**Walking astronaut toy robot**

**Who and why**
- For children from five, bought by parents and grandparents from our online shop.
- A battery toy in the shape of an astronaut that steps along the floor, swings its arms, plays a tune and lights up its face.
- Parcels are dropped, and a toy that won't walk comes straight back.

**What it must do**
- Walk on smooth, hard indoor floors at 20 mm/s or more.
- Lift its feet visibly, and pass a 2 mm step between floorboards.
- Let a child turn the head at least 40° each way and bend the elbows at least 80°. They stay where they are put.

**Size and mass**
- At most 330 mm high, 210 mm wide and 140 mm deep with the arms hanging, wherever the legs have stopped.
- Under 600 g with cells.

**Power**
- Two AA cells (IEC R6: up to 14.5 mm across, 49.2 to 50.5 mm long), 3 V in series.
- About 1.2 W when walking, and four hours from a set.

**Rough handling**
- A child leans on the head: 50 N straight down.
- A child holds a leg or forces an arm while the toy runs. It must work afterwards.
- Packed, it survives drops from 0.8 m.

**Safety**
- EN 71-1: a gap between moving parts that admits a 5 mm rod must also admit a 12 mm rod.
- EN IEC 62115: the cells are reached only with a tool, and the cover's fastener can't get lost.

**Returns**
- Our returns desk opens the toy with ordinary screwdrivers and exchanges its electronics or drive without soldering.

**Volume and cost**
- 100,000 a year.
- Retail price about USD 30; factory cost at most USD 8.

The designer's answer:

**Getting a foot off the floor**

Two lines of the brief shape everything: the feet must really lift, and the toy may cost USD 8 to make. A servo at each hip and ankle would do the first. Four of them at a dollar each take half the budget before there is a controller, and common small servos want more than 3 V. So I use one brushed motor and let cams do the timing.

Powered wheels under the soles would be cheaper still, but the feet would never lift. Cranks could carry each leg round in a circle. With the 6 mm throw I need for the stride, they would also lift it 12 mm, and the belly would have to stand that far above the thighs. I want 1.5 mm there, because a 12 mm gap that closes at every step catches fingers.

That leaves leaning. The body tips over one foot, and the other swings forward clear. The feet are 56 mm wide with centres 64 mm apart. At 7° of lean, the inner edge of the free foot rises (64 − 28) × sin 7° = 4.4 mm, so the 2 mm step is within reach. With the centre of mass about 150 mm up, it moves (150 − 21.5) × sin 7° = 16 mm sideways. That is well inside the standing foot, whose grip starts 4.5 mm from the middle.

**Legs, and the arms that follow them**

Each leg is a parallelogram of a stiff leg link and a thin idler, 106 mm between pivots, which keeps the sole level fore and aft. A crank pin with 6 mm throw runs in a slot of the leg link, 46 mm above the hip. It swings the leg asin(6/46) = 7.5° each way, a step of 28 mm. The two pins stand half a turn apart. A pin on each leg link drives a slotted lever at the shoulder, so the arms need no drive of their own.

The thigh and shin are ABS covers. The shin is screwed round the link. The thigh hangs on its own pivot and rides in a fork at the knee, so the knee seems to bend while the link stays rigid.

**Ankles pushed by springs**

A cam could push the ankle directly through a rod. The rod stands 15 mm from the ankle's axis, so 0.3 mm of play costs over 1° of the 8° I need. And a hand pressing 50 N on the foot's edge would put 50 × 28/15 = 93 N into the rod. So I turn it round: a spring pushes the rod down, and the cam only lifts the rocker off. The spring takes up the play and gives way when a foot is forced.

The rocker spring gives 188 N mm on a 14 mm arm. At the ankle that is 188/14 × 15 = 201 N mm, less 47 for the return spring: 154 N mm. Standing upright, a 600 g toy needs 5.9 × 32 = 189 N mm to tip over one foot, so it doesn't tip by itself when stopped. Leaning, it needs only 5.9 × 16 = 94 N mm to stay there. The other foot's push-off should make up the difference, but falls just short: it brings the weight 6.7 mm across, and there the toy still needs 5.9 × (32 − 6.7) = 149 N mm to go on over. By then the rocker spring has eased to 181 N mm and the return spring has risen to 49, which leaves 181/14 × 15 − 49 = 145 N mm. So the rocker spring must be wound up further, yet not so far that the toy tips by itself. All three margins hang on the toy's final weight, so the springs' wind-up must be settled on first samples. A rubber pad grips under each inner edge, and a moulded runner slides under each outer one.

**From 10,600 rpm to 29**

The motor is a size 130, 20 × 15 × 25 mm, good for 0.7 mN m. Three gear stages would need wheels of about 57 teeth. At the 0.8 module I want at the output, that is 46 mm across, and the gear case is 38.5 mm deep. Four stages, 8:37, 9:37, 9:39 and 8:35, give 360:1. At 65 % efficiency the shaft gets 0.7 × 360 × 0.65 = 164 N mm, at a little under the walking speed of 29 rpm.

Lifting one rocker takes about 188 × 15/14 × 18/130 × π/2 = 44 N mm. With the legs I expect peaks near 110, to be measured. Acetal and nylon alternate along the train, except where the second stage meshes two copies of one acetal gear. That saves a mould.

The last wheel drives the hexagonal steel shaft through sprung dogs that slip at about 330 N mm. A held leg then sees 330/6 = 55 N at the pin, up to 55 × 52 = 2.9 N m at the hip in mid-swing and more toward the stride's ends. That is why the leg link is widest at the hip. Both shaft ends carry a flat in one plane, so each cam goes on one way only.

**Shells and joints a child turns**

At 100,000 a year, all shells are ABS mouldings, 1.8 mm thick, with the colour moulded in; painting would eat the budget. They part on their visible seams, and the outside screws enter from behind, from below or from the inner side of the limbs. The visor is milky PC, lit by a lamp whose leads run down the hollow neck.

Neck, shoulders and elbows each turn against the friction of an O-ring. The shoulder slips at about 90 N mm, so an arm forced forward or back in a parcel turns instead of straining the lever. Neck and elbow have solid stops at the ends of their travel.

For fingers, a skirt on each hip bracket and a crotch on the gear case hang beside the thigh's rim, and a collar on the shin stands inside the thigh's lower end. The collar can't continue round the front, where the knee fork stands.

**Cells, leads and the returns desk**

The cells lie in a bay in the back, behind a door on two tabs and a waisted M3 screw in a brass insert. Its thread can't fall back through the door. One board carries switch, resettable fuse and melody chip. Four pairs of leads plug into four different socket series, so none goes in wrongly, and no lead enters a limb.

The back shell lies on the bench and takes speaker, board, contacts and head. The plugs go in while the board is in view. Then the finished chassis with legs and arms is lowered in and held by two screws, and the front closes with four. The returns desk goes the same way backwards.

**Check against the brief**

- Size: met as drawn. 300 mm high and 205 mm wide, under 5 mm more of each at full lean, and 97.5 + 27.7 = 125 mm deep at full stride. From one shoulder to the other hand, the toy leaning at the full 8° of its cams is 128 + 81 = 209 mm wide, only 1 mm under the limit; to be measured, and any excess must come off the shoulder domes.
- Mass: not met. The volumes of the pieces give 553 g, and two alkaline cells add 46: 599 g before leads and solder. About 20 g, and whatever the sleeves and catches weigh, must come out of the shells, by thinner walls between the screw posts; which ones has to be worked out against the drops. Then to be weighed.
- Speed: two 27.7 mm steps a turn at 29 rpm give 27 mm/s without slip, and I expect about 25. To be tested, once the rocker springs are wound up further.
- 2 mm step: 4.4 mm by geometry; to be tested, also with fading cells.
- Posing: met in range, 45° each way and 90°. How well the joints hold is to be tested, and how far the elbows still bend in their sleeves.
- Power: 3 V × 0.4 A = 1.2 W, and four hours take 1.6 Ah. To be tested.
- 50 N on the head: on one foot in mid-stride, the rear hip peg takes about 37 of the 55 N, and 37 N × 18 mm on its 36 mm³ is 18.5 MPa. But as the other foot lifts, the standing leg is still 9 mm ahead, and the peg takes 55 × (17 + 9)/25 = 57 N, or 29 MPa, before the notch at its sharp root. ABS yields at about 40 MPa, so a margin isn't shown: the root needs a radius, and its stress has to be worked out. The whole path is to be tested.
- Forced limbs: clutch, ankle springs and shoulder rings give way. But near the ends of the stride the crank locks the leg, and the clutch doesn't protect it from a hand that pushes with more than an estimated 40 N at the ankle. Not met there. The crank slot needs its own arm on the leg link, held by a sprung catch that lets go well below 40 N at the ankle and snaps back in; the catch and the leg's extra swing have to be worked out. An arm forced sideways turns no ring, so the lever's end and the shoulder screw must be worked out for that load.
- Packed drops: to be tested.
- Finger gaps: missed at the front of the knee, which I estimate opens to 6 mm; between shin and foot, 10 mm at rest; between the two feet, 8 mm; between the hanging arms and the thighs, 12 mm as drawn, of which the shoulders' play takes about 0.3 × 78/8 = 3 mm; and in front of the elbow, whose notch closes as it bends. Behind and beside the thighs the guards are laid out to stay under 5 mm; to be gauged. Soft sleeves, as on a space suit, must close elbow, knee front and ankle without stiffening the ankle or pushing a bent elbow back; to be tested, also with the 5 mm rod pressed against them. The feet must be narrowed inside until 12 mm stays free as they roll, about 2.5 mm each. But the push-off leans the toy only about 10° × 28/(64 + 28) = 3°, which moves its weight 128.5 × sin 3° = 6.7 mm across: enough for a grip that starts 4.5 mm from the middle, but not for one that starts at 7 mm. So foot and cam have to be worked out together. The arms hang on long shoulders: 8 mm closer in, they would leave only 4 mm beside the thighs and 5 mm beside the chest. What play in the shoulders takes from the 12 mm must still come off the inside of forearms and hands.
- Cells: two of 14.5 mm fit the bay's 29.4 mm, and the contact leaves are laid out for 1.4 N on the shortest and 3.6 N on the longest; to be tested.
- Cell door: met as drawn. It opens only with a screwdriver, and the screw's 3 mm thread can't fall back through the 2.5 mm hole.
- Returns: met. Board and chassis come out with screws and plugs. The speaker is glued, so it is exchanged with its back shell, and the cams are pressed on, so the drive is exchanged whole.
- Cost: not costed; parts, moulds and assembly must be added up against the USD 8 before release. One motor, moulded-in colour and the shared gear serve it.

**Pinched fingers and locked legs**

The model that follows doesn't have the sleeves, the narrower feet, the slimmer forearms and hands, the catches, the tighter rocker springs, the rounded peg roots and the lighter shells yet. All of them hold up its release, and their cost counts toward the USD 8.

design.py (build123d, millimetres) builds the pieces and their assembly, and ends with product, the parts list, where each made piece names the folder of its shop programs. Its other words: bodies: what moves as one, the first standing still; joins: how the copies of a body hold; joints: a tree, each at 0 in the pose drawn; holds_by: the pair that keeps a setting, or hand, or load; flexible: thin and springy; stops: copies that meet at the end of a range; loops: pins that close a linkage; couples: gears, screws, belts and cables; followers: pushed along until they touch; springs: their two ends; cables: drawn only; order: each copy with the way it comes from, and how far; show: about six seconds of the product at work; yearly: how many are made in a year; spec: the ratings, loads, sizes and flows of such a product; drives: what moves each axis; balances: it walks, flies, swims or balances. Part 1 of 3:

FILE: design.py
"""Walking astronaut toy. One motor swings the legs and arms and times the sprung ankles: the toy leans on one foot, and the other swings forward clear of the floor."""
import math
from functools import cache, partial

from build123d import *

# The robot faces -y, and +x is its left. Limb pieces are drawn for the left side and mirrored.

# Walls, bosses and screws of the mouldings
WALL, RIB = 1.8, 1.1
DRAFT, PIN_DRAFT = 1, 0.6
LAP, LAP_PLAY, REVEAL = 1.2, 0.1, 0.3  # the lip of a seam, its play, and the line that it leaves outside
PLAY = 0.2  # on the diameter of a moulded pivot
SCREW_D, SCREW_L, SCREW_PITCH, PILOT, SCREW_HOLE = 2.6, 8, 1.17, 2.1, 2.9  # tapping screws 2.6 x 8
POST_D, WELL_D, WELL_BORE, WELL_FLOOR, SPIGOT = 5.2, 8.2, 5.8, 1.8, 0.8
PIVOT_D, COLLAR_D = 5, 7  # moulded pegs, and the head of the screw that keeps a link on one

HEAD_TURN, NECK_RANGE = 17, 45
CHIN_Z, HEIGHT = 244.6, 300
HELMET = [(33, CHIN_Z), (35, 250.5), (35.9, 257), (35.6, 265), (34.3, 274), (31.8, 282), (27.7, 289.4), (21.2, 295.4), (11.5, 298.7), (0, HEIGHT)]  # radius, height
WINDOW_EYE = (0, 16, 270)  # the bevel of the face opening runs toward this point
WINDOW = [(0, 253.2), (24.3, 253.6), (25.4, 270), (25.3, 288.2), (0, 298.3)]  # x, z of sill, sill corner, cheek, brow corner, brow
VISOR_WALL, VISOR_LAP, VISOR_FOOT = 1.5, 1.6, 252.1
EAR_Z, EAR_D, EAR_SEAT, EAR_TIP, EAR_STEM = 266.5, 23.6, 36.1, 40.4, 19.4
HELMET_SCREWS, HELMET_MEET = [(-27.6, 249.8), (27.6, 249.8)], 1.5  # x, z, and the y where post and well meet
NECK_D, NECK_JOURNAL, NECK_BORE, NECK_SEAT, NECK_FLANGE, NECK_LUG = 17, 14, 8, 236, 1.5, (3, 13)  # journal, flange and stop lug
NECK_RING, NECK_RING_Z = (11.5, 1.5), 238.3  # O-ring that keeps the head where it is turned
LAMP_Z = 244.1

# Torso
TOP_Z, BELLY_Z, WAIST_Z = 240, 134.3, 181
CHEST_X, BELLY_X, SHOULDER_BEVEL = 52.5, 46.3, (7, 9)
BELLY_Y, BELLY_R, BACK_Y = -29, 8, 20
BIB_Z, BIB_X = 170, 46  # lowest point of the chest plate; half width of its front
BREAST = [(TOP_Z, -19, 4), (210, -35, 4)]  # upper facet: z, y of its corners, bulge of its middle
RIBCAGE = [(210, -35, 8.5), (178, -30.8, 8.5)]  # lower facet
CHEST_BLEND = 6  # over the top edge of the chest plate, and over the crease between its facets
THROAT_R, THROAT_Z, THROAT_LIP = 21.5, 220, 1.3  # the notch under the chin; its lip turns in to the panel
YOKE_Z, YOKE_Y, YOKE_LEAN = 237.9, -17.4, 28  # top front edge of the black shell, and the slope under it
PANEL_HALF, PANEL_LONG, PANEL_T, PANEL_DROP, PANEL_PEGS = 27, 20, 2.2, 3.5, (23.5, 14)  # dark panel, down that slope
CHEST_SCREWS = [(-24, 196), (24, 196)]
TORSO_SCREWS, TORSO_MEET = [(-33, 231.3), (33, 231.3), (-37.7, 149), (37.7, 149)], -7
HIP_OPENING = (37, -25.5, 17)  # half width and y of the floor's opening for legs and crotch
CRADLE_Z, CASE_LUG, CASE_LUG_Y = (150, 206), (21.3, 200), 12.8  # ribs that hold the gear case; x, z and seat of the lugs by which it is screwed to the back

# Pack on the back
PACK_X, PACK_Y, PACK_Z = 42.5, 38.5, (152, 227)
BAY_X, BAY_Z, BAY_HALF, BAY_FLOOR = 30.5, 205, 14.7, BACK_Y + WALL
CELL_D, CELL_L, CELL_PITCH, CELL_Y = 14.3, 50.3, 14.7, 29.15  # AA, IEC R6
CELL_STOPS = (24.05, 25.75)  # x of the ribs that take a knock off the leaves, at a cell's plus and minus end
DOOR_SCREW, DOOR_SINK, DOOR_WELL, DOOR_TAB_X, DOOR_TAB = (0, 184.5), 2.5, 8.8, 27.8, (4, 3)
CAPTIVE_SCREW, CAPTIVE_WAIST, CAPTIVE_HOLE, INSERT = (3, 10), 2.2, 2.5, (4, 4)  # M3 x 10 in a brass insert; its thread, once driven through the door, can't fall back through the hole
CONTACT_T, CONTACT_R, CONTACT_LEAF, CONTACT_FOOT, CONTACT_ROOT, CONTACT_SCREW_X, CONTACT_Y = 0.4, 1.6, 5.2, 7.5, 30.5, 34, 15.5  # the feet lie on posts inside the torso
CONTACT_PATH = [(37.5, CONTACT_Y - CONTACT_T / 2), (27.2, CONTACT_Y - CONTACT_T / 2), (25.25, CELL_Y), (27, 33)]  # middle of the strip: x, y
CONTACT_SLOT, TAG, TAG_X, TAG_HOLE = (24.6, 28.8), (40.8, 3.4), 39, 1.2  # each leaf has its own slot in the bay's floor; end and width of the solder tag
CONTACT_SET = 4  # degrees that a cell bends each leaf back: 1.4 N on the shortest AA, 3.6 N on the longest
BOARD_AT, BOARD_Y, BOARD_SIZE, BOARD_T = (21.5, 171), 28.4, (33, 30), 1.6  # x, z of its middle; y of its rear face
BOARD_HOLES, SWITCH_AT = [(12.5, 11.3), (12.5, -11.3)], (5, 0)  # along x and z from its middle
PLUGS = {  # a series for each lead, so that no plug fits another socket: place along the board's inner edge, pitch, and the socket's depth, width and height
    "lamp": ("Molex PicoBlade", 11.7, 1.25, (5.5, 4.25, 3.5)),
    "motor": ("JST PH", 5.4, 2, (7.6, 5.9, 4.8)),
    "cells": ("JST XH", -2.5, 2.5, (11.5, 7.4, 6.1)),
    "speaker": ("JST ZH", -10.7, 1.5, (6, 6, 3.7)),
}
SOCKET_WALL, PLUG_GRIP, PLUG_TIGHT, LEAD_D = 0.6, 2, 0.04, 1  # a plug holds by friction; 26 AWG leads
SWITCH_BODY, SWITCH_LEVER, SWITCH_TRAVEL, SWITCH_PINS = (12.7, 6.9, 8), (4, 3, 4), 4, (-4.7, 0, 4.7)
SPEAKER_AT, SPEAKER_Y, SPEAKER_D, SPEAKER_H = (-21, 171), 35.7, 28, 5

# Arms, from the shoulder's axis at the seam; forearms from the elbow
ARM_X, SHOULDER_Z, UPPER_ARM = 78.3, 211, 59  # so far out, the hanging arms are drawn 12 mm clear of the thighs
SHOULDER_R, SHOULDER_ROOT = 21.5, (25.3, 19.8)  # radius at the seam; length and radius toward the torso
DOME = [(0, SHOULDER_R, 0), (6, 20.7, 0.3), (12, 18.6, 0.9), (17.5, 15.2, 1.6), (21.5, 10.6, 2.1), (23.6, 5.5, 2.4), (24.2, 1.5, 2.5)]  # x, radius, drop
ARM_R, ELBOW_R, TONGUE_X, CHEEK_X = (12.8, 11.6), 8.5, 7.4, 12.3
ELBOW_RING, ELBOW_RING_BORE, ELBOW_RING_ROOM = (5, 1.5), 7.8, 2  # O-ring between post and tongue; it holds about 20 N mm, however tight the screw
ELBOW_RANGE, ELBOW_RELIEF, ELBOW_ROOF, ELBOW_BEND = 90, 26, 11.5, {1: 3, -1: 12}
FOREARM = [(2, 10.4, 9.6), (-8, 11.8, 11), (-18, 12.4, 12.2), (-30, 11.6, 11.8), (-43, 9.3, 9.8)]  # z, half width, half depth
HAND = [(-40, 7.4, 7.2, 9), (-48, 10.4, 10, 12.2), (-56, 12.4, 10.8, 14), (-63, 13, 10.8, 14.4)]  # z, back, palm, half depth
FINGERS = [(-9, -77), (-3, -79.5), (3, -78.5), (9, -76)]  # y, z of each knuckle
FOREARM_DOWELS = [(-22, 11.2, 11.2), (-56, 11.2, 9.6)]  # z, and their roots in the outer and the inner half
FINGER_W, FINGER_X, FINGER_BEND = 6.6, 10.2, -72.5  # the curled fingers are rounded bars, bevelled below their bend
LEVER_X, LEVER_JOURNAL, LEVER_SEAT, LEVER_STEPS, LEVER_END = (41.6, 44.1), 13.9, 10.9, (53.3, 55.8), 64  # arm lever; the journal's end backs the O-ring on its seat
STUB_D, STUB_END = 9, 50  # hollow axles of the gear case, which carry the levers
ARM_RING, ARM_RING_X, ARM_RING_BORE = (10.5, 2), 54.5, 14.2  # O-ring by which the lever takes the arm along; it slips at about 0.09 N m
ARM_PIN_NOTCH = 8  # in the edge of the black shell, behind the chest plate
DOME_SCREW, DOME_MEET = (0, 12.6), -1

# Legs, from the floor under each leg's seam
LEG_X, LEG_HALF = 32, 21.5
THIGH, THIGH_TOP = [(-31.4, 141), (-35.3, 113, 6), (-28.8, 76.5, 3.2), (23.5, 78.7, 3.2), (27.5, 141)], 132.8  # y, z, radius; open at the top
THIGH_LEDGE, THIGH_OPENING = 15.2, (-29, 25)  # a ledge reaches in to the torso's side; y of the opening
SHIN = [(-26.5, 73.8, 3.2), (-22, 21.8, 3.2), (21.5, 21.8, 3.2), (24.5, 48, 8), (23, 73.8, 3.2)]
COVER_EDGE, THIGH_BEVEL = 2.4, 4.6
NOTCH_X, NOTCH_Z = 6.5, 116.5
HIP, HIP_BOSS, KNEE, KNEE_PIN, KNEE_LUG = (-27, 123), 7.6, (-21, 83.5), 4, (6.3, 8.3)
HIP_TONGUE, HIP_TONGUE_X = [(-21, 133.4), (-30, 133.4, 1.5), (-33.3, 129.5, 1.5), (-33.3, 121, 2.5), (-29.5, 117.4, 2.5), (-21, 117.4, 4)], 3.5
THIGH_SCREWS, SHIN_SCREWS, SHIN_DOWEL = [(-22, 98), (19.3, 108)], [(-14, 49), (18, 60)], (-8, 67)
FOOT_HALF, TOE_HALF, TOE_Y, BALL_Y, HEEL_Y, FOOT_Z = 28, 22.3, -52.5, -6, 45, 11.5
PAD_T, PAD_W, PAD_Y, SOLE_T = 1, 7, (-45, 40), 2  # a rubber pad grips under the inner edge, and a moulded runner slides under the outer one
SOLE_SCREWS, SOLE_MEET = [(0, -35), (11, 14)], 5.2
INSTEP_X, INSTEP = 10.4, [(-45.5, 17.2), (-24, 21.2)]  # half width; y, z of its top, front and rear
ANKLE_Z, ANKLE_BOSS_R, ANKLE_BOSS_Y = 21.5, 8.3, (-22.5, -18.5)
ANKLE_PIN, ANKLE_PIN_Y, ANKLE_LUG_Y = (3, 35), -21.2, (10, 13.8)

# Finger guards: skirt and crotch hang beside the thigh's rim, and the shin's collar stands in its lower end, so that no gap behind or beside them opens to 5 mm
SKIRT_X, SKIRT_Y, SKIRT_Z = (-19, 14.3), (-12, 22.3), (123.5, 134)
CROTCH_X, CROTCH_Z = 9.8, (133.5, 118)  # the gear case reaches down between the thighs; its lower edge, front and rear
SHIN_COLLAR_X, SHIN_COLLAR = 18.8, [(-15, 72.8), (20.6, 72.8), (20.6, 85, 1), (-15, 80.5, 1)]

# Leg mechanism: leg link and idler link are a parallelogram, which keeps the sole level
LINK_Y, IDLER_Y, LINK_TOP, LINK_FOOT = -15, 10, 141, 35
LINK_X, LINK_WEB, HUB_D, HIP_PEG = (25.2, 30.2), 2, 11, 7
LINK_FRONT, LINK_WAIST = -7, (31, 4.3)  # front edge and waist of the leg link's upper arm; it is widest at the hip, so that the clutch slips before a held leg yields
SPINE_T, SPINE = 2.4, [(21.5, 50), (14.8, 134), (14.8, 142), (18, 148), (25.6, 176)]  # rib of the leg link against side loads: x, z of its edge
BLOCK_T = 3  # hip bracket and ankle block, on the leg's seam
CRANK_THROW, CRANK_REACH, CRANK_LEAN = 6, 46, 12  # the legs swing 7.5 degrees each way: a stride of 28
HIP_SWING, THIGH_SWING, ARM_SWING = 8, 12, 15  # degrees each way; the crank gives 7.5, 11, and 14 and 9

# Ankles: the rocker's spring pushes the rod down on a dome of the foot, and so the foot's inner edge. The cam only lifts the rocker off, so the spring takes up
# all play, and gives way when a foot is forced: the rod never carries over 16 N. Cam, nose, toe, rod guides and gears run in plastics grease
GAIT = [(0, 0), (70, 0), (140, 8), (195, 8), (325, -10), (360, 0)]  # crank from the middle of this foot's swing, and degrees by which its inner edge is down
CAM_X, CAM_PITCH_R, NOSE_R, NOSE_BEARING = (14.7, 17.7), 16, 4, -14
ROCKER_PIVOT, ROCKER_AXLE, TOE_Z, TOE_R = (11, 167), 6, 164, 3
ANKLE_STOP, KEEL_Z = 12.5, (12.2, 14.5)  # the keel of the ankle block lies between two ribs of the foot, at these heights
ROD_X, ROD_Y, ROD_T, ROD_W, ROD_SHOE = 17, -3, 3.5, 6.4, 6
ROD_GUIDES, ROD_TRAVEL, ROD_ENDS, DOME_D, DOME_Z = [(ROD_Y, 45), (ROD_Y, 125)], 5.2, 9.6, 5.2, 18
ANKLE_SPRING, ANKLE_ARCH = (0.8, 2.2, 7, (138, 236), (8, 14)), 5.5  # wire, radius, turns, where the legs leave the coil, and their lengths
ROCKER_SPRING, SPRING_X, SPRING_GAP = (1.2, 5, 5, (250, 210), (15, 14)), 18.5, 0.1
ROCKER_WIND_UP, ANKLE_WIND_UP = 84, 70  # degrees by which the springs are wound up when fitted
TOE_PEG, SPRING_PEG, SPRING_REACH, PEG_END, ROCKER_COLLAR = 4, 6, 10.5, 25.8, 10  # the spring lies between a peg of the toe and one of the case; the wide collar keeps rocker and spring on

# Gear case: 8:37, 9:37, 9:39 and, in a coarser module, 8:35 give 360:1
CASE_X, CASE_Y, CASE_Z, CASE_SLANT = 14, (-23, 15.5), (136.6, 230.6), (3, 210)  # above this height the front falls back, under the yoke
CASE_SCREWS, CASE_MEET = [(-15.6, 225.6), (-2.5, 150), (-13.2, 163)], -4
MODULE, OUTPUT_MODULE, SHIFT, BACKLASH = 0.5, 0.8, 0.4, 0.16  # shift and backlash in modules
PINION_TEETH, FAST_TEETH, SLOW_TEETH, OUTPUT_TEETH = 8, (37, 9), (39, 8), 35  # a compound gear has wheel and pinion
GEAR_LEANS = (-17, 88, 10, -68)  # from the main shaft to the third, second and first gear and the motor, which turns a flat to the first
GEAR_X, WHEEL_W, FAST_W, SLOW_W = (-10.4, -7.7, -5), 2.2, 5.1, 9
OUTPUT_X, PINION_X, MOTOR_X = (-2.1, 2.9), (-11, -7.9), -2.2
AXLE, SHAFT_AF, SHAFT_L, SHAFT_GRIP = (2, 26), 4, 44, 0.1  # the clutch ring is pressed on the hexagon, and bushes and cams on its round ends, against its shoulders
SHAFT_END, SHAFT_FLAT, SHAFT_LEAD = 3.8, 1.2, (0.5, 0.15)  # a flat on each end lets its cam on one way only; chamfers of end and hexagon
BUSH_X, BUSH_FLANGE, BUSH_D = (10.6, 12), 10, 7.4
CLUTCH_X, CLUTCH_D, CLUTCH_T, CLUTCH_HUB, CLUTCH_LIFT, CLUTCH_RECESS = 0.4, 14, 2, 6.9, 1.3, 20.6  # the output gear lifts off the ring, against the spring
CLUTCH_DOGS, DOG_H, DOG_FLANK, CLUTCH_SPRING = 6, 0.9, 50, (1, 9.4, 12.9)  # spring: wire, outside, free length
MOTOR_D, MOTOR_FLATS, MOTOR_L, MOTOR_BOSS, MOTOR_TABS = 20.1, 15.1, 25, 6.1, 6.6


def turned(point, angle, about=(0, 0)):
    """A point of a plane, turned anticlockwise."""
    c, s = math.cos(math.radians(angle)), math.sin(math.radians(angle))
    u, v = point[0] - about[0], point[1] - about[1]
    return about[0] + u * c - v * s, about[1] + u * s + v * c


def step(point, length, lean):
    """The point so far from another, leaning back from the vertical by an angle."""
    return point[0] + length * math.sin(math.radians(lean)), point[1] + length * math.cos(math.radians(lean))


def bearing(a, b):
    """The direction from one point to another, in degrees from the plane's first axis."""
    return math.degrees(math.atan2(b[1] - a[1], b[0] - a[0]))


def outline(corners, inset=0):
    """A polygon of corners (u, v) or (u, v, radius), drawn smaller all round by inset."""
    points = [Vector(*c[:2]) for c in corners]
    sense = math.copysign(1, sum(a.cross(b).Z for a, b in zip(points, points[1:] + points[:1])))
    moved, radii = [], []
    for k, corner in enumerate(corners):
        a, b = (points[k] - points[k - 1]).normalized(), (points[(k + 1) % len(points)] - points[k]).normalized()
        moved.append(points[k] + Vector(0, 0, sense).cross(a + b) * (inset / (1 + a.dot(b))))
        radii.append(max(corner[2] - inset * math.copysign(1, a.cross(b).Z * sense), 0.8) if corner[2:] else 0)
    with BuildSketch() as sketch:
        Polygon(*moved[:: int(sense)], align=None)
        for point, radius in zip(moved, radii):
            if radius:
                fillet(sketch.vertices().sort_by_distance(point)[0], radius)
    return sketch.sketch.face()


def oblong(u0, u1, v0, v1, radius=None):
    return outline([(u, v, radius) if radius else (u, v) for u, v in ((u0, v0), (u1, v0), (u1, v1), (u0, v1))])


def disc(radius, at=(0, 0)):
    return Face(Wire.make_circle(radius, Plane((*at, 0))))


def hexagon(across_flats):
    return outline([turned((across_flats / math.sqrt(3), 0), 60 * k) for k in range(6)])


def straps(*pairs):
    """Eyes (place, radius) joined two by two by their tangents."""
    with BuildSketch() as sketch:
        for (a, ra), (b, rb) in pairs:
            way, open_ = bearing(a, b), math.degrees(math.acos((ra - rb) / math.dist(a, b)))
            touch = lambda at, r, side: turned((at[0] + r, at[1]), way + side * open_, at)
            with BuildLine():
                Line(touch(a, ra, -1), touch(b, rb, -1))
                ThreePointArc(touch(b, rb, -1), touch(b, rb, 0), touch(b, rb, 1))
                Line(touch(b, rb, 1), touch(a, ra, 1))
                ThreePointArc(touch(a, ra, 1), touch(a, -ra, 0), touch(a, ra, -1))
            make_face()
    return sketch.sketch.face()


def across(axis, at):
    """The plane square to an axis; its sketch has the other two axes, in their order."""
    return {"x": Plane.YZ.offset(at), "y": Plane.XZ.offset(-at), "z": Plane.XY.offset(at)}[axis]


def spot(axis, at, uv):
    return across(axis, at).from_local_coords(uv)


def prism(face, axis, root, tip, draft=0, edge=0):
    """A sketch drawn along an axis from root to tip, narrowing by the draft, with the edge of its tip rounded."""
    with BuildPart() as solid:
        extrude(face, abs(tip - root), taper=draft)
        if edge:
            fillet(max(solid.faces(), key=lambda f: abs(f.center().Z)).edges(), edge)
        if (solid.part.center().Z < 0) != ((tip < root) != (axis == "y")):
            mirror(about=Plane.XY, mode=Mode.REPLACE)
    return across(axis, root) * solid.part


def peg(d, axis, root, tip, uv=(0, 0), draft=PIN_DRAFT, lead=0):
    """A round peg or core pin, d at its tip and thicker toward its root, with a lead-in chamfer."""
    start, length = spot(axis, root, uv), abs(tip - root)
    foot = d / 2 + length * math.tan(math.radians(draft))
    end = [(d / 2, length - lead), (d / 2 - lead, length)] if lead else [(d / 2, length)]
    return Plane(start, z_dir=spot(axis, tip, uv) - start) * lathe([(0, 0), (foot, 0), *end, (0, length)])


def bore(d, axis, start, end, uv=(0, 0)):
    return peg(d, axis, start, end, uv, draft=0)


def socket(d, axis, mouth, floor, uv=(0, 0)):
    """A cored hole, d at its mouth and narrower toward its floor."""
    return peg(d - 2 * abs(floor - mouth) * math.tan(math.radians(PIN_DRAFT)), axis, mouth, floor, uv)


def half_space(axis, at, side):
    return prism(oblong(-400, 400, -400, 400), axis, at, at + side * 400)


def lathe(points):
    """A solid of revolution about z from its section (radius, z)."""
    with BuildPart() as solid:
        with BuildSketch(Plane.XZ):
            add(outline(points))
        revolve(axis=Axis.Z)
    return solid.part


def mirrored(piece):
    with BuildPart() as other:
        add(piece)
        mirror(about=Plane.YZ, mode=Mode.REPLACE)
    return other.part


def inward(points, inset):
    """Points of a rising profile (radius, height), moved square to it toward the axis."""
    ways = [Vector(*points[min(k + 1, len(points) - 1)]) - Vector(*points[max(k - 1, 0)]) for k in range(len(points))]
    return [(r - inset * w.Y / w.length, z + inset * w.X / w.length) if r else (0, z - inset) for (r, z), w in zip(points, ways)]


def rib(u0, u1, v0, v1, axis, root, tip):
    """A rib along the pull, of the given section at its tip."""
    grow = abs(tip - root) * math.tan(math.radians(PIN_DRAFT))
    return prism(oblong(min(u0, u1) - grow, max(u0, u1) + grow, v0 - grow, v1 + grow), axis, root, tip, PIN_DRAFT)


def seam_plug(body, axis, to):
    """A body's face in the plane of its seam, drawn out along the axis."""
    faces = body.faces().filter_by(across(axis, 0)).filter_by(lambda f: abs(across(axis, 0).to_local_coords(f.center()).Z) < 0.01)
    with BuildPart() as plug:
        extrude(faces, abs(to), dir=spot(axis, to, (0, 0)))
    return plug.part


def seam_lip(body, axis, side):
    return seam_plug(body(WALL / 2 + LAP_PLAY), axis, -side * LAP) - seam_plug(body(WALL), axis, -side * 2 * LAP)


def half_shell(body, axis, side, lip):
    """A hollow half on one side of a seam, with the lip or with the rebate that takes it. body(inset) is its outside, drawn smaller."""
    with BuildPart() as shell:
        add(body(0))
        add(body(WALL), mode=Mode.SUBTRACT)
        if lip:
            add(seam_lip(body, axis, side))
        else:
            add(seam_plug(body(WALL / 2), axis, side * LAP), mode=Mode.SUBTRACT)
            add(half_space(axis, side * REVEAL, -side), mode=Mode.SUBTRACT)
    return shell.part


def post(axis, root, meet, uv):
    """A screw post from a wall to the plane where it meets a well."""
    return peg(POST_D, axis, root, meet, uv, lead=0.3)


def pilot(axis, floor, meet, uv):
    """The cored hole in a post, with a lead-in."""
    way = math.copysign(1, meet - floor)
    return socket(PILOT, axis, meet, floor, uv) + peg(PILOT - 0.1, axis, meet + way * 0.1, meet - way * 0.4, uv, draft=40)


def well(axis, root, meet, uv):
    """The tube in which a screw's head lies; its end takes the tip of the post."""
    way = math.copysign(1, meet - root)
    return peg(WELL_D, axis, root, meet + way * SPIGOT, uv) - peg(POST_D + PLAY / 2, axis, meet + way * 2, meet, uv, draft=5)


def well_bore(axis, outside, meet, uv):
    """The room for a screw's head and the driver, and the hole for its shank."""
    way = math.copysign(1, meet - outside)
    return peg(WELL_BORE, axis, outside, meet - way * WELL_FLOOR, uv) + bore(SCREW_HOLE, axis, outside, meet, uv)


# Places that follow from the sizes: y, z
LINK_PIVOT, IDLER_PIVOT = (LINK_Y, LINK_TOP), (IDLER_Y, LINK_TOP)
LINK_END, IDLER_END = (LINK_Y, LINK_FOOT), (IDLER_Y, LINK_FOOT)
on_link = lambda along, aside=0: step(step(LINK_PIVOT, along, CRANK_LEAN), aside, CRANK_LEAN + 90)
MAIN_SHAFT, ARM_PIN, SHOULDER = on_link(CRANK_REACH), on_link(48, 10.5), (0, SHOULDER_Z)
CRANK = bearing(MAIN_SHAFT, LINK_PIVOT)  # the left crank pin points at the hip: the feet stand together
NOSE, TOE = turned((MAIN_SHAFT[0] + CAM_PITCH_R, MAIN_SHAFT[1]), NOSE_BEARING, MAIN_SHAFT), (ROD_Y, TOE_Z)
ROCKING = (LEG_X - ROD_X) / (ROCKER_PIVOT[0] - ROD_Y)  # degrees of the rocker for one of the foot
CASE_PEG = turned((ROCKER_PIVOT[0] + ROCKER_SPRING[1] + (ROCKER_SPRING[0] + SPRING_PEG) / 2, ROCKER_PIVOT[1] + SPRING_REACH), ROCKER_SPRING[3][1], ROCKER_PIVOT)
GEAR_3 = step(MAIN_SHAFT, OUTPUT_MODULE * (OUTPUT_TEETH + SLOW_TEETH[1]) / 2, GEAR_LEANS[0])
GEAR_2 = step(GEAR_3, MODULE * (SLOW_TEETH[0] + FAST_TEETH[1]) / 2, GEAR_LEANS[1])
GEAR_1 = step(GEAR_2, MODULE * sum(FAST_TEETH) / 2, GEAR_LEANS[2])
MOTOR, MOTOR_TURN = step(GEAR_1, MODULE * (FAST_TEETH[0] + PINION_TEETH) / 2, GEAR_LEANS[3]), -GEAR_LEANS[3]
motor_tab = lambda way: turned((MOTOR[0] + way * MOTOR_TABS, MOTOR[1]), MOTOR_TURN, MOTOR)
AXLES = list(zip((GEAR_1, GEAR_2, GEAR_3), GEAR_X, (FAST_W, FAST_W, SLOW_W)))  # place, x and width of each compound gear
ELBOW_Z, CELL_Z = SHOULDER_Z - UPPER_ARM, (BAY_Z - CELL_PITCH / 2, BAY_Z + CELL_PITCH / 2)
CONTACT_SCREWS, CHASSIS_SCREWS = [(way * CONTACT_SCREW_X, z) for way in (1, -1) for z in CELL_Z], [(way * CASE_LUG[0], CASE_LUG[1]) for way in (1, -1)]
DOOR_SEAT = PACK_Y - DOOR_SINK + WELL_FLOOR  # where the head of the door's screw bears
INSERT_Y = DOOR_SEAT - CAPTIVE_SCREW[1]
on_board = lambda at: (BOARD_AT[0] + at[0], BOARD_AT[1] + at[1])
YOKE = Plane((0, YOKE_Y, YOKE_Z), x_dir=(1, 0, 0), z_dir=(0, *step((0, 0), 1, YOKE_LEAN - 90)))


# Outer bodies. With inset = WALL each gives the room inside its shell.
@cache
def helmet_ball(inset=0):
    profile, base = inward(HELMET, inset), CHIN_Z - 2
    with BuildPart() as ball:
        with BuildSketch(Plane.YZ):
            with BuildLine():
                Spline((profile[0][0] - 0.42 * (profile[0][1] - base), base), *profile[1:], tangents=[(0.47, 1), (-1, 0)], tangent_scalars=(0.9, 1))
                Polyline(profile[-1], (0, base), (profile[0][0] - 0.42 * (profile[0][1] - base), base))
            make_face()
        revolve(axis=Axis.Z)
        split(bisect_by=Plane((0, 0, CHIN_Z + inset), z_dir=(0, *step((0, 0), 1, DRAFT))))  # the chin rises toward the front for draft
        fillet(ball.faces().filter_by(GeomType.PLANE).edges(), max(2 - inset, 0.5))
    return ball.part


@cache
def helmet_body(side, inset=0):
    with BuildPart() as body:
        add(helmet_ball(inset))
        add(half_space("y", 0, 1), mode=Mode.SUBTRACT)
        if side > 0:
            mirror(about=Plane.XZ, mode=Mode.REPLACE)
    return body.part


@cache
def window_cone(lap=0):
    """What the face opening takes out of the helmet; with lap, the visor's larger outline."""
    eye, reach = Vector(WINDOW_EYE), 60
    radius = lambda z: next(r0 + (r1 - r0) * (z - z0) / (z1 - z0) for (r0, z0), (r1, z1) in zip(HELMET, HELMET[1:]) if z <= z1)
    rays = [Vector(x, -math.sqrt(radius(z) ** 2 - x * x), z) - eye for x, z in WINDOW]
    sill, low, cheek, high, brow = [(r.X * reach / -r.Y, r.Z * reach / -r.Y) for r in rays]
    flip = lambda p: (-p[0], p[1])
    with BuildSketch() as frame:
        with BuildLine():
            for arc in ((flip(low), sill, low), (low, cheek, high), (high, brow, flip(high)), (flip(high), flip(cheek), flip(low))):
                ThreePointArc(*arc)
        make_face()
        fillet(frame.vertices().group_by(Axis.Y)[-1], 13)
        fillet(frame.vertices().group_by(Axis.Y)[0], 3)
        if lap:
            offset(amount=lap * 2)
    with BuildPart() as cone:
        loft([Plane(eye - Vector(0, reach * k, 0), x_dir=(1, 0, 0), z_dir=(0, -1, 0)) * scale(frame.sketch.face(), k, about=(0, 0, 0), mode=Mode.PRIVATE) for k in (0.3, 1)], ruled=True)
    return cone.part


def facet(rows, inset):
    """What lies behind one bulging facet of the chest plate, with its bevelled sides."""
    (z0, y0, bulge), (z1, y1, _) = rows
    slope = (y1 - y0) / (z1 - z0)
    with BuildPart() as solid:
        for z in (BIB_Z - 5, z0 - inset + 0.05 if z0 == TOP_Z else TOP_Z + 5):
            y, x = y0 + slope * (z - z0) + inset * math.hypot(1, slope, 2 * bulge / BIB_X), BIB_X - inset / 2
            with BuildSketch(Plane.XY.offset(z)):
                with BuildLine():
                    ThreePointArc((-x, y), (0, y - bulge), (x, y))
                    Polyline((x, y), (x + 10, y + 12), (x + 10, 30), (-x - 10, 30), (-x - 10, y + 12), (-x, y))
                make_face()
        loft(ruled=True)
        if z0 == TOP_Z:
            fillet(solid.faces().sort_by(Axis.Z)[-1].edges().sort_by(Axis.Y)[0], CHEST_BLEND - inset)
    return solid.part


def shoulders(half, top):
    """The corners of the torso's top, from its left to its right."""
    wide, high = SHOULDER_BEVEL
    return [(half, top - high, 2), (half - wide, top, 2), (wide - half, top, 2), (-half, top - high, 2)]


@cache
def chest_body(inset=0):
    sag = WAIST_Z - BIB_Z
    radius = (CHEST_X**2 + sag**2) / (2 * sag)
    with BuildSketch() as front:
        add(outline([(CHEST_X, BIB_Z - 10), *shoulders(CHEST_X, TOP_Z), (-CHEST_X, BIB_Z - 10)], inset))
        with Locations((0, BIB_Z + radius)):
            Circle(radius - inset, mode=Mode.INTERSECT)
        fillet(front.vertices().group_by(Axis.Y)[0], 4 - inset)
    with BuildPart() as body:
        add(prism(front.sketch.face(), "y", 0, -48, DRAFT))
        add(facet(BREAST, inset), mode=Mode.INTERSECT)
        add(facet(RIBCAGE, inset), mode=Mode.INTERSECT)
        fillet(body.edges().sort_by(Axis.Y)[0], CHEST_BLEND - inset)
    return body.part


@cache
def belly_body(inset=0):
    """The black front shell: the belly, and its top that lies behind the chest plate."""
    side = [(BELLY_X, BELLY_Z), (BELLY_X, YOKE_Z - 5), (BELLY_X - 4, YOKE_Z)]
    with BuildPart() as body:
        add(prism(outline(side + [(-x, z) for x, z in side[::-1]], inset), "y", 0, BELLY_Y + inset, DRAFT))
        fillet(body.faces().sort_by(Axis.Y)[0].edges().sort_by(SortBy.LENGTH)[-2:], BELLY_R - inset)
        split(bisect_by=YOKE.offset(-inset), keep=Keep.BOTTOM)
    return body.part


@cache
def back_body(inset=0):
    side = [(BELLY_X, BELLY_Z), (BELLY_X, WAIST_Z - 3), (CHEST_X, WAIST_Z + 1)]
    with BuildPart() as body:
        add(prism(outline([*side, *shoulders(CHEST_X, TOP_Z), *[(-x, z) for x, z in side[::-1]]], inset), "y", 0, BACK_Y - inset, DRAFT))
        add(prism(oblong(inset - PACK_X, PACK_X - inset, PACK_Z[0] + inset, PACK_Z[1] - inset, 7 - inset), "y", BACK_Y - 4, PACK_Y - inset, DRAFT, 3 - inset))
    return body.part


def elbow_gap(side, up, inset):
    """What is cut from an arm's end (up = 1) or a forearm's top (up = -1): the faces left meet when the arm is straight, and at a right angle."""
    front = [(-ELBOW_ROOF * math.tan(math.radians(ELBOW_RELIEF)), ELBOW_ROOF), (-25, ELBOW_ROOF)] if up > 0 else [turned((-30, 0), ELBOW_RELIEF)]
    corners = [(0, 0), *front, (front[-1][0], -up * 30), (25, -up * 30), (25, 0)]
    return prism(outline(corners, -inset - 0.2), "x", side * 20, 0, PIN_DRAFT)


@cache
def upper_arm_body(side, inset=0):
    """The outer half (side = 1) or the inner half (side = -1) of shoulder and upper arm."""
    with BuildPart() as body:
        with Locations((0, 0, -UPPER_ARM - 1)):
            Cone(ARM_R[1] - inset, ARM_R[0] - inset, UPPER_ARM - 5, align=(Align.CENTER, Align.CENTER, Align.MIN), rotation=(0, 0, 90 + 90 * side))
        add(Pos(Z=-UPPER_ARM) * elbow_gap(side, 1, inset), mode=Mode.SUBTRACT)
        add(half_space("x", 0, -side), mode=Mode.SUBTRACT)
        if side > 0:
            rows = inward([(r, x) for x, r, _ in DOME], inset)
            loft([across("x", x if k else 0) * disc(r, (0, -row[2])) for k, ((r, x), row) in enumerate(zip(rows, DOME))])
        else:
            length, root = SHOULDER_ROOT
            with BuildSketch() as section:
                with BuildLine():
                    ThreePointArc((0, SHOULDER_R - inset), (-length / 2, (SHOULDER_R + root) / 2 + 0.3 - inset), (inset - length, root - inset))
                    Polyline((inset - length, root - inset), (inset - length, 0), (0, 0), (0, SHOULDER_R - inset))
                make_face()
                fillet(section.vertices().group_by(Axis.X)[0].sort_by(Axis.Y)[-1], max(1.2 - inset, 0.5))
            revolve(axis=Axis.X)
    return body.part


def half_oval(z, side, width, depth, full):
    """Half a section of forearm or hand, run on past the seam: full is 0.55 for an ellipse, and more for a squarer one."""
    x, past, lean = side * width, -side * 2, 0.04 * width
    with BuildSketch(Plane.XY.offset(z)) as section:
        with BuildLine():
            for way in (1, -1):
                Bezier((past / 4, way * depth), (x * full, way * (depth - lean)), (x, way * depth * full), (x, 0))
            Line((past / 4, -depth), (past / 4, depth))
        make_face()
    return section.sketch.face()


@cache
def forearm_body(side, inset=0):
    """The outer half (side = 1) or the inner half (side = -1) of forearm and fist."""
    knuckles, wrist = HAND[-1][0], FOREARM[-1][0]
    with BuildPart() as hand:
        loft([half_oval(z, side, (back if side > 0 else palm) - 1.1 * inset, y - 1.1 * inset, 0.85) for z, back, palm, y in HAND])
        split(bisect_by=Plane((0, 0, knuckles + inset + 0.05), z_dir=(-side * math.tan(math.radians(2 * DRAFT)), 0, 1)))
        add(half_space("x", 0, -side), mode=Mode.SUBTRACT)
    with BuildPart() as body:
        loft([half_oval(z, side, x - inset, y - inset, 0.58) for z, x, y in FOREARM])
        add(half_space("x", 0, -side), mode=Mode.SUBTRACT)
        add(half_space("z", wrist + inset + 0.5, -1), mode=Mode.SUBTRACT)
        add(elbow_gap(side, -1, inset), mode=Mode.SUBTRACT)
        add(peg(2 * (ELBOW_R + 0.3 + inset), "x", side * 20, side * (TONGUE_X - 0.3 - inset)), mode=Mode.SUBTRACT)  # room for the cheek
        add(prism(disc(ELBOW_R - inset), "x", 0, side * (TONGUE_X - PLAY / 2 - inset), 2 * DRAFT))
        add(hand.part)
        if inset:
            for y, z in FINGERS[2:]:
                reach = y + FINGER_W / 2 - inset - 0.2
                add(prism(oblong(-reach, reach, z + inset + 0.4, knuckles + 4, 2), "x", 0, side * (FINGER_X - inset - 0.3 - y / 20), 2 * DRAFT, 1.5))
        else:
            for y, z in FINGERS:
                add(prism(oblong(y - FINGER_W / 2, y + FINGER_W / 2, z, knuckles + 4, 2.6), "x", 0, side * (FINGER_X - abs(y) / 20), DRAFT, 1.5))
            if side < 0:
                add(prism(oblong(0.7 - HAND[-1][3], -10.5, knuckles - 8.5, knuckles + 3, 1.4), "x", 0, -8.2, DRAFT, 0.9))  # thumb
        split(bisect_by=Plane((side * FINGER_X, 0, FINGER_BEND), z_dir=(-side * 3, 0, 2)).offset(inset))
    return body.part


@cache
def thigh_body(side, inset=0):
    front = min(c[0] for c in THIGH)
    with BuildPart() as body:
        add(prism(outline(THIGH, inset), "x", 0, side * (LEG_HALF - inset), DRAFT, max(COVER_EDGE - inset, 0.4)))
        corner = LEG_HALF - THIGH_BEVEL - inset * math.sqrt(2)
        add(prism(outline([(side * (corner - 2), front - 2), (side * (corner + 12), front - 2), (side * (corner + 12), front + 12)]), "z", 70, 150), mode=Mode.SUBTRACT)
        add(rib(-50, 50, THIGH_TOP - inset, 160, "x", side * 30, 0), mode=Mode.SUBTRACT)
        if not inset:
            fillet(body.faces().sort_by(Axis.Z)[-1].edges().filter_by(lambda edge: abs(edge.center().X) > 1), 0.9)
    return body.part


@cache
def shin_body(side, inset=0):
    return prism(outline(SHIN, inset), "x", 0, side * (LEG_HALF - inset), DRAFT, max(COVER_EDGE - inset, 0.4))


@cache
def footprint(inset=0):
    half, toe, front, back = FOOT_HALF - inset, TOE_HALF - inset, TOE_Y + inset, HEEL_Y - inset
    with BuildSketch() as sole:
        with BuildLine():
            for way in (1, -1):
                Line((way * half, back), (way * half, BALL_Y))
                TangentArc((way * half, BALL_Y), (way * toe, front), tangent=(0, -1))
            Line((-toe, front), (toe, front))
            Line((-half, back), (half, back))
        make_face()
        fillet(sole.vertices().group_by(Axis.Y)[0] + sole.vertices().group_by(Axis.Y)[-1], 5 - inset)
    return sole.sketch.face()


@cache
def foot_body(inset=0):
    (y0, z0), (y1, z1) = INSTEP
    with BuildPart() as instep:
        add(prism(outline([(-INSTEP_X, y0, 2.4), (INSTEP_X, y0, 2.4), (INSTEP_X, y1, 2.4), (-INSTEP_X, y1, 2.4)], inset), "z", FOOT_Z - 4, z1 + 2, 2 * DRAFT))
        split(bisect_by=Plane((0, y0, z0 - inset), z_dir=(0, z0 - z1, y1 - y0)), keep=Keep.BOTTOM)
        if not inset:
            fillet(instep.faces().sort_by(Axis.Z)[-1].edges(), 1.4)
    with BuildPart() as body:
        add(prism(footprint(inset), "z", PAD_T + SOLE_T, FOOT_Z - inset, 2 * DRAFT, 2.6 - inset / 2))
        add(instep.part)
        add(prism(oblong(inset - ANKLE_BOSS_R + 0.3, ANKLE_BOSS_R - 0.3 - inset, y1 - 5, ANKLE_BOSS_Y[1] - 0.3 - inset), "z", FOOT_Z - 4, z1 - 1.2 - inset, DRAFT))
    return body.part


@cache
def case_body(side, inset=0):
    (front, rear), (low, top), (slant, knee), skirt = CASE_Y, CASE_Z, CASE_SLANT, SKIRT_Z[1]
    box = [(front, low, 5), (rear, low, 5), (rear, top, 5), (front + slant, top, 5), (front, knee, 20)]
    crotch = [(front, low + 8), (front, CROTCH_Z[0], 3), (SKIRT_Y[1], CROTCH_Z[1], 3), (SKIRT_Y[1], skirt, 3), (rear, skirt), (rear, low + 8)]
    with BuildPart() as body:
        add([prism(outline(corners, inset), "x", 0, side * (half - inset), DRAFT) for corners, half in ((box, CASE_X), (crotch, CROTCH_X))])
    return body.part


# Head
def neck(side):
    """Half of the hollow neck: flange, journal with its O-ring groove, the part that shows, and the seat of the lamp."""
    outer, journal, hole, groove, low = NECK_D / 2, NECK_JOURNAL / 2, NECK_BORE / 2, NECK_RING[0] / 2 + 0.1, NECK_SEAT - 0.2
    with BuildPart() as half:
        add(lathe([(hole, low - NECK_FLANGE), (outer, low - NECK_FLANGE + 0.13), (outer, low - 0.05), (journal, low), (journal, NECK_RING_Z - 1), (groove, NECK_RING_Z - 0.95), (groove, NECK_RING_Z + 0.95),
                   (journal, NECK_RING_Z + 1), (journal, TOP_Z), (outer, TOP_Z), (outer, CHIN_Z + 0.7), (1.9, CHIN_Z + 0.7), (1.9, LAMP_Z - 1.1),
                   (outer - WALL, LAMP_Z - 1.25), (outer - WALL, TOP_Z + 1.4), (hole, TOP_Z + 0.6)]))
        add(half_space("y", 0, -side), mode=Mode.SUBTRACT)
    return half.part


def neck_room():
    """A body between the inside and the outside of the neck."""
    return bore(NECK_BORE + 0.4, "z", NECK_SEAT - 2.5, CHIN_Z + 4) + bore(NECK_D - WALL, "z", TOP_Z + 0.4, CHIN_Z + 4)


def ear_rooms():
    return [bore(EAR_STEM + 0.1, "x", way * 25, way * 45, (0, EAR_Z)) for way in (1, -1)]


def helmet_half(side):
    with BuildPart() as half:
        add(half_shell(partial(helmet_body, side), "y", side, lip=side < 0))
        add(bore(NECK_D + PLAY, "z", CHIN_Z - 2, CHIN_Z + 4) & half_space("y", 0, -side), mode=Mode.SUBTRACT)
        add(neck(side))
        for way in (1, -1):
            add(bore(EAR_D + PLAY, "x", way * 28, way * 45, (0, EAR_Z)) & half_space("y", 0, -side), mode=Mode.SUBTRACT)
            seat = bore(EAR_D - 0.3, "x", way * (EAR_SEAT - 5), way * (EAR_SEAT + 1), (0, EAR_Z)) & prism(oblong(-EAR_SEAT, EAR_SEAT, CHIN_Z, HEIGHT), "y", 0, side * EAR_D, DRAFT)
            add(seat - helmet_ball(WALL - 0.1))
        add([*ear_rooms(), bore(5.1, "z", LAMP_Z, CHIN_Z + 4), bore(5.9, "z", LAMP_Z, LAMP_Z + 1.05)], mode=Mode.SUBTRACT)  # the lamp is held by its rim
    return half.part


def make_helmet_front():
    with BuildPart() as helmet:
        add(helmet_half(-1))
        add(window_cone(), mode=Mode.SUBTRACT)
        for x, z in HELMET_SCREWS:
            add((post("y", -26, HELMET_MEET, (x, z)) + rib(x - 1.2, x + 1.2, z - 5, z, "y", -26, -1)) & helmet_ball(WALL / 2))
            add(pilot("y", -16.5, HELMET_MEET, (x, z)), mode=Mode.SUBTRACT)
    return helmet.part


def helmet_bores():
    return [well_bore("y", 40, HELMET_MEET, at) for at in HELMET_SCREWS]


def make_helmet_back():
    with BuildPart() as helmet:
        add(helmet_half(1))
        for x, z in HELMET_SCREWS:  # each well fills a corner of the chin
            way, reach = math.copysign(1, x), WELL_D / 2 + 0.4
            add(prism(oblong(*sorted((x - way * reach, way * 45)), CHIN_Z - 8, z + reach, 4), "y", 30, HELMET_MEET, PIN_DRAFT) & helmet_body(1, WALL / 2))
        add(helmet_bores(), mode=Mode.SUBTRACT)
        add(rib(-NECK_LUG[0], NECK_LUG[0], NECK_SEAT - NECK_FLANGE, NECK_SEAT - 0.35, "y", NECK_JOURNAL / 2, NECK_LUG[1]))  # stop lug
    return helmet.part


def make_visor():
    with BuildPart() as visor:
        add(helmet_ball(WALL + 0.03))
        add(helmet_ball(WALL + VISOR_WALL), mode=Mode.SUBTRACT)
        add(window_cone(VISOR_LAP), mode=Mode.INTERSECT)
        add(half_space("z", VISOR_FOOT, -1), mode=Mode.SUBTRACT)
    return visor.part


def make_ear():
    r, high, stem = EAR_D / 2, EAR_TIP - EAR_SEAT, EAR_STEM / 2
    with BuildPart() as ear:
        with BuildSketch(Plane.XZ) as section:
            with BuildLine():
                TangentArc((0, high), (r - 0.06, high - 2.6), tangent=(1, 0))
                Polyline((r - 0.06, high - 2.6), (r, 0), (stem, 0), (stem, -2.4), (stem - 0.4, -2.8), (stem - 1.2, -2.8), (stem - 1.4, high - 3.3), (0, high - WALL), (0, high))
            make_face()
            fillet(section.vertices().sort_by_distance((r, high - 2.6))[0], 1.2)
        revolve(axis=Axis.Z)
    return ear.part


# Torso
def shoulder_bores():
    return [bore(LEVER_JOURNAL + 2 * PLAY, "x", way * 40, way * 56, SHOULDER) for way in (1, -1)]


def arm_pin_notches():
    """The pin of each leg link swings into one, clear of the shell whatever the play of the hip."""
    z = turned(ARM_PIN, HIP_SWING, LINK_PIVOT)[1]
    return [bore(ARM_PIN_NOTCH, "x", way * LEVER_X[0], way * CHEST_X, (0, z)) for way in (1, -1)]


def throat_cut(grow=0):
    radius = THROAT_R + 0.3 + grow
    return prism(straps((((0, THROAT_Z + THROAT_R), radius), ((0, TOP_Z + 30), radius))), "y", -45, 3, DRAFT)


def waist_cut():
    """The belly's way through the underside of the chest plate."""
    return prism(oblong(-BELLY_X - 0.25, BELLY_X + 0.25, BIB_Z - 10, WAIST_Z + 8), "y", 3, BELLY_Y - 0.2, DRAFT)


def make_chest_plate():
    with BuildPart() as chest:
        add(chest_body())
        add(chest_body(WALL), mode=Mode.SUBTRACT)
        add(seam_lip(chest_body, "y", -1) & half_space("z", WAIST_Z + 5, 1))
        add(throat_cut(THROAT_LIP) & chest_body(WALL / 2) & Location(YOKE) * half_space("z", PANEL_T + 0.15, 1))
        add([throat_cut(), waist_cut(), *shoulder_bores()], mode=Mode.SUBTRACT)
        for at in CHEST_SCREWS:
            add(post("y", -45, BELLY_Y, at) & chest_body(WALL / 2))
            add(pilot("y", BELLY_Y - SCREW_L + 0.6, BELLY_Y, at), mode=Mode.SUBTRACT)
    return chest.part


def make_neck_panel():
    with BuildPart() as panel:
        add(prism(outline([(PANEL_HALF, 0, 2), (-PANEL_HALF, 0, 2), (-PANEL_HALF, -PANEL_LONG, 5), (PANEL_HALF, -PANEL_LONG, 5)]), "z", 0, PANEL_T, 2 * DRAFT, 0.9))
        with BuildSketch():
            with Locations(*[(way * PANEL_PEGS[0], PANEL_DROP - PANEL_PEGS[1] - 0.4) for way in (1, -1)]):
                SlotOverall(4.2, 2.6, rotation=90)
        extrude(amount=PANEL_T, mode=Mode.SUBTRACT)
    return panel.part


def hip_opening(side):
    half, front, rear = HIP_OPENING
    return rib(-half, half, BELLY_Z - 2, BELLY_Z + WALL + 1, "y", -side * 3, rear if side > 0 else front)


def cradle(side, wall):
    """Ribs that hold the gear case at its corners and from above; the rear upper ones also stop the neck."""
    face, ribs = CASE_Y[side > 0] + side * 0.05, []
    for way in (1, -1):
        for z in CRADLE_Z[:1] if side > 0 else CRADLE_Z:
            ribs.append(rib(way * 9, way * (CASE_X + 3), z - RIB / 2, z + RIB / 2, "y", wall, face))
            ribs.append(rib(way * (CASE_X + 0.1), way * (CASE_X + 3), z - RIB / 2, z + RIB / 2, "y", face + side, face - side * 3))
        stop = turned(NECK_LUG, -NECK_RANGE)[0] + 0.1
        ribs.append(rib(way * stop, way * (stop + WALL), CASE_Z[1] + 0.2, (TOP_Z if side > 0 else YOKE_Z) - 1.2, "y", side * (BACK_Y - 1) if side > 0 else -22, side * 3))
    return ribs


def neck_bore():
    return bore(NECK_JOURNAL + PLAY, "z", NECK_SEAT - 1, TOP_Z + 1)

def make_torso_front():
    inside = belly_body(WALL / 2)
    with BuildPart() as torso:
        add(belly_body())
        add(belly_body(WALL), mode=Mode.SUBTRACT)
        add(seam_lip(belly_body, "y", -1) & half_space("z", WAIST_Z - 5, -1))
        add([part & inside for part in cradle(-1, BELLY_Y + 1)])
        add(bore(NECK_JOURNAL + 4.4, "z", YOKE_Z - 1, TOP_Z) & half_space("y", 0, -1))
        for x, z in TORSO_SCREWS:
            add(post("y", BELLY_Y, TORSO_MEET, (x, z)) & inside)
            add(pilot("y", TORSO_MEET - (19 if z < WAIST_Z else 11), TORSO_MEET, (x, z)), mode=Mode.SUBTRACT)
        for way in (1, -1):
            at = YOKE.from_local_coords((way * PANEL_PEGS[0], -PANEL_PEGS[1]))
            add(peg(2.4, "y", at.Y + 0.9, at.Y - 1.8, (at.X, at.Z), lead=0.3))
        add([neck_bore(), *shoulder_bores(), *arm_pin_notches(), hip_opening(-1)], mode=Mode.SUBTRACT)
        add([bore(SCREW_HOLE, "y", BELLY_Y - 1, BELLY_Y + 3, at) for at in CHEST_SCREWS], mode=Mode.SUBTRACT)
    return torso.part


def cell_bay():
    return rib(-BAY_X, BAY_X, BAY_Z - BAY_HALF, BAY_Z + BAY_HALF, "y", PACK_Y + 1, BAY_FLOOR)


def door_slots():
    top, wide = BAY_Z + BAY_HALF, DOOR_TAB[0] / 2 + 0.3
    return [rib(x - wide, x + wide, top - 0.5, top + DOOR_TAB[1] + 0.4, "y", BACK_Y - 1, PACK_Y - WALL) for x in (DOOR_TAB_X, -DOOR_TAB_X)]


def door_way(d):
    """The room that a part of the door or its screw needs, when the door slides off its tabs."""
    return straps(((DOOR_SCREW, d / 2), ((DOOR_SCREW[0], DOOR_SCREW[1] - DOOR_TAB[1] - 0.3), d / 2)))


def bay_openings():
    """The seat of the door's well, the slot for its loosened screw, and a slot for each contact leaf."""
    seat, half = PACK_Y - DOOR_SINK, CONTACT_LEAF / 2 + 0.2
    slots = [rib(way * CONTACT_SLOT[0], way * CONTACT_SLOT[1], z - half, z + half, "y", BAY_FLOOR, BACK_Y) for way in (1, -1) for z in CELL_Z]
    return [prism(door_way(DOOR_WELL + 0.5), "y", PACK_Y + 1, seat, DRAFT), prism(door_way(CAPTIVE_SCREW[0] + 0.5), "y", seat, INSERT_Y + INSERT[1], DRAFT), *slots]


def torso_bores():
    return [well_bore("y", BACK_Y + 1, TORSO_MEET, at) for at in TORSO_SCREWS]


def make_torso_back():
    skin = PACK_Y - WALL
    with BuildPart() as torso:
        add(half_shell(back_body, "y", 1, lip=False))
        add([well("y", BACK_Y - 1, TORSO_MEET, at) for at in TORSO_SCREWS])
        add(rib(-BAY_X - 1.5, BAY_X + 1.5, BAY_Z - BAY_HALF - 1.5, BAY_Z + BAY_HALF + 1.5, "y", skin + 1, BACK_Y))
        add(cradle(1, BACK_Y - 1))
        add(rib(-NECK_JOURNAL / 2 - 1.6, NECK_JOURNAL / 2 + 1.6, NECK_RING_Z - 1, TOP_Z - 0.7, "y", BACK_Y - 1, 0))  # deepens the neck's bearing
        add([rib(x - RIB / 2, x + RIB / 2, NECK_SEAT + 0.1, TOP_Z - 1, "y", BACK_Y - 1, 0) for x in (-3.5, 0, 3.5)])  # hold its flange when the head is pulled
        add([rib(way * (BELLY_X - WALL), way * (BELLY_X - WALL + RIB), SHOULDER_Z - 10.5, SHOULDER_Z + 10.5, "y", BACK_Y - 1, REVEAL) for way in (1, -1)])  # inner shoulder bearings
        add([*(post("y", skin + 1, CONTACT_Y, at) for at in CONTACT_SCREWS), *(post("y", BACK_Y + 1, CASE_LUG_Y, at) for at in CHASSIS_SCREWS)])
        add([post("y", skin + 1, BOARD_Y, on_board(at)) for at in BOARD_HOLES])
        add([prism(door_way(DOOR_WELL + 3.2), "y", skin + 1, skin - DOOR_SINK, DRAFT), prism(door_way(CAPTIVE_SCREW[0] + 3.5), "y", skin, INSERT_Y + INSERT[1] - 1.4, DRAFT)])
        add([peg(2 * INSERT[0], "y", skin, INSERT_Y, DOOR_SCREW), rib(-2.5, 2.5, DOOR_SCREW[1], BAY_Z - BAY_HALF - 1, "y", skin, INSERT_Y)])  # the insert's boss, tied to the bay
        x, z = on_board(SWITCH_AT)  # two ribs take the finger's push off the switch's pins
        add([rib(x + way * (SWITCH_BODY[0] / 2 + 0.2), x + way * (SWITCH_BODY[0] / 2 + 0.2 + RIB), z - 3, z + 3, "y", skin + 1, skin - 3) for way in (1, -1)])
        add(peg(SPEAKER_D + 2.6, "y", skin + 1, SPEAKER_Y - 1.8, SPEAKER_AT))
        add([peg(SPEAKER_D + PLAY, "y", SPEAKER_Y - 3, SPEAKER_Y, SPEAKER_AT), bore(SPEAKER_D - 4, "y", SPEAKER_Y, skin, SPEAKER_AT)], mode=Mode.SUBTRACT)
        add([cell_bay(), *door_slots(), *torso_bores(), neck_bore(), *shoulder_bores(), hip_opening(1)], mode=Mode.SUBTRACT)
        add(rib(-20, 20, BAY_Z - RIB / 2, BAY_Z + RIB / 2, "y", BAY_FLOOR - 1, BAY_FLOOR + 3))  # between the cells
        for plus, z in zip((1, -1), CELL_Z):  # a pair of ribs beside each leaf; only the button of a cell passes between those of the plus end
            add([rib(way * stop, way * (BAY_X + 0.7), z + up - RIB / 2, z + up + RIB / 2, "y", BAY_FLOOR - 1, CELL_Y + 4) for way, stop in zip((plus, -plus), CELL_STOPS) for up in (3.7, -3.7)])
        add([pilot("y", skin, BOARD_Y, on_board(at)) for at in BOARD_HOLES] + [pilot("y", skin - 2, CONTACT_Y, at) for at in CONTACT_SCREWS], mode=Mode.SUBTRACT)
        add([pilot("y", BACK_Y, CASE_LUG_Y, at) for at in CHASSIS_SCREWS], mode=Mode.SUBTRACT)
        add([*bay_openings(), bore(INSERT[0], "y", INSERT_Y, INSERT_Y + INSERT[1], DOOR_SCREW)], mode=Mode.SUBTRACT)
        with BuildSketch(across("y", PACK_Y)):
            for k in range(-2, 3):
                with Locations((SPEAKER_AT[0], SPEAKER_AT[1] + 4.2 * k)):
                    SlotOverall(22 - 2 * k * k, 2.2)
            with Locations(on_board(SWITCH_AT)):
                RectangleRounded(SWITCH_LEVER[0] + SWITCH_TRAVEL + 1, SWITCH_LEVER[1] + 1, 0.5)
        extrude(amount=WALL, mode=Mode.SUBTRACT)
    return torso.part


def door_bore():
    return peg(DOOR_WELL - 2.6, "y", PACK_Y + WALL + 1, DOOR_SEAT, DOOR_SCREW) + bore(CAPTIVE_HOLE, "y", PACK_Y, PACK_Y - DOOR_SINK, DOOR_SCREW)


def make_battery_door():
    top, (wide, long) = BAY_Z + BAY_HALF, DOOR_TAB
    with BuildPart() as door:
        side = [(BAY_X + 2, top, 3), (BAY_X + 2, BAY_Z - BAY_HALF - 2, 3), (6.5, BAY_Z - BAY_HALF - 2, 2), (6.5, DOOR_SCREW[1] - 8.5, 4)]
        add(prism(outline(side + [(-x, z, r) for x, z, r in side[::-1]]), "y", PACK_Y, PACK_Y + WALL, 2 * DRAFT, 0.8))
        add(peg(DOOR_WELL, "y", PACK_Y + 0.5, PACK_Y - DOOR_SINK, DOOR_SCREW))
        for x in (DOOR_TAB_X, -DOOR_TAB_X):
            add(rib(x - wide / 2, x + wide / 2, top - 1.8, top - 0.1, "y", PACK_Y + 0.5, PACK_Y - WALL - 1.6))
            add(prism(oblong(x - wide / 2 + 0.2, x + wide / 2 - 0.2, top - 1, top + long, 0.8), "y", PACK_Y - WALL - 0.1, PACK_Y - WALL - 1.5))
        add([rib(x - RIB / 2, x + RIB / 2, BAY_Z - 11, BAY_Z + 11, "y", PACK_Y + 0.5, CELL_Y + CELL_PITCH / 2) for x in (-15, 15)])  # keep the cells in the bay
        add(door_bore(), mode=Mode.SUBTRACT)
    return door.part


def contact(leaves):
    """Spring leaves on a foot, for the +x end of the bay, each with its screw hole; leaves are their heights."""
    with BuildSketch() as strip:
        with BuildLine():
            FilletPolyline(*CONTACT_PATH, radius=CONTACT_R + CONTACT_T / 2)
        trace(line_width=CONTACT_T)
    with BuildPart() as piece:
        add([prism(strip.sketch.face(), "z", z - CONTACT_LEAF / 2, z + CONTACT_LEAF / 2) for z in leaves])
        add(prism(oblong(CONTACT_ROOT, CONTACT_PATH[0][0], leaves[0] - CONTACT_FOOT / 2, leaves[-1] + CONTACT_FOOT / 2), "y", CONTACT_Y - CONTACT_T, CONTACT_Y))
        add([bore(SCREW_HOLE, "y", 0, BACK_Y, (CONTACT_SCREW_X, z)) for z in leaves], mode=Mode.SUBTRACT)
    return piece.part


def make_cell_contact():
    """Its lead is soldered to the tag before it is fitted."""
    with BuildPart() as piece:
        add([contact([0]), prism(oblong(CONTACT_PATH[0][0], TAG[0], -TAG[1] / 2, TAG[1] / 2), "y", CONTACT_Y - CONTACT_T, CONTACT_Y)])
        add(bore(TAG_HOLE, "y", 0, BACK_Y, (TAG_X, 0)), mode=Mode.SUBTRACT)
    return piece.part


def make_bridge_contact():
    return contact([-CELL_PITCH / 2, CELL_PITCH / 2])


def make_board():
    """Its top faces the gear case, and the switch is on its underside."""
    with BuildPart() as board:
        with BuildSketch():
            RectangleRounded(*BOARD_SIZE, 1)
            with Locations(*BOARD_HOLES):
                Circle(SCREW_HOLE / 2, mode=Mode.SUBTRACT)
            with Locations(*[(SWITCH_AT[0] + x, SWITCH_AT[1]) for x in SWITCH_PINS]):
                Circle(0.8, mode=Mode.SUBTRACT)
        extrude(amount=BOARD_T)
    return board.part


# Arms
ELBOW = (0, -UPPER_ARM)
CHEEK_FLOOR = TONGUE_X + SPIGOT + WELL_FLOOR  # where the elbow screw's head bears
ELBOW_RING_X = TONGUE_X - PLAY / 2 - ELBOW_RING_ROOM / 2


def tongue_room(side):
    return peg(2 * ELBOW_R + 0.6, "x", -side * 2, side * TONGUE_X, ELBOW)
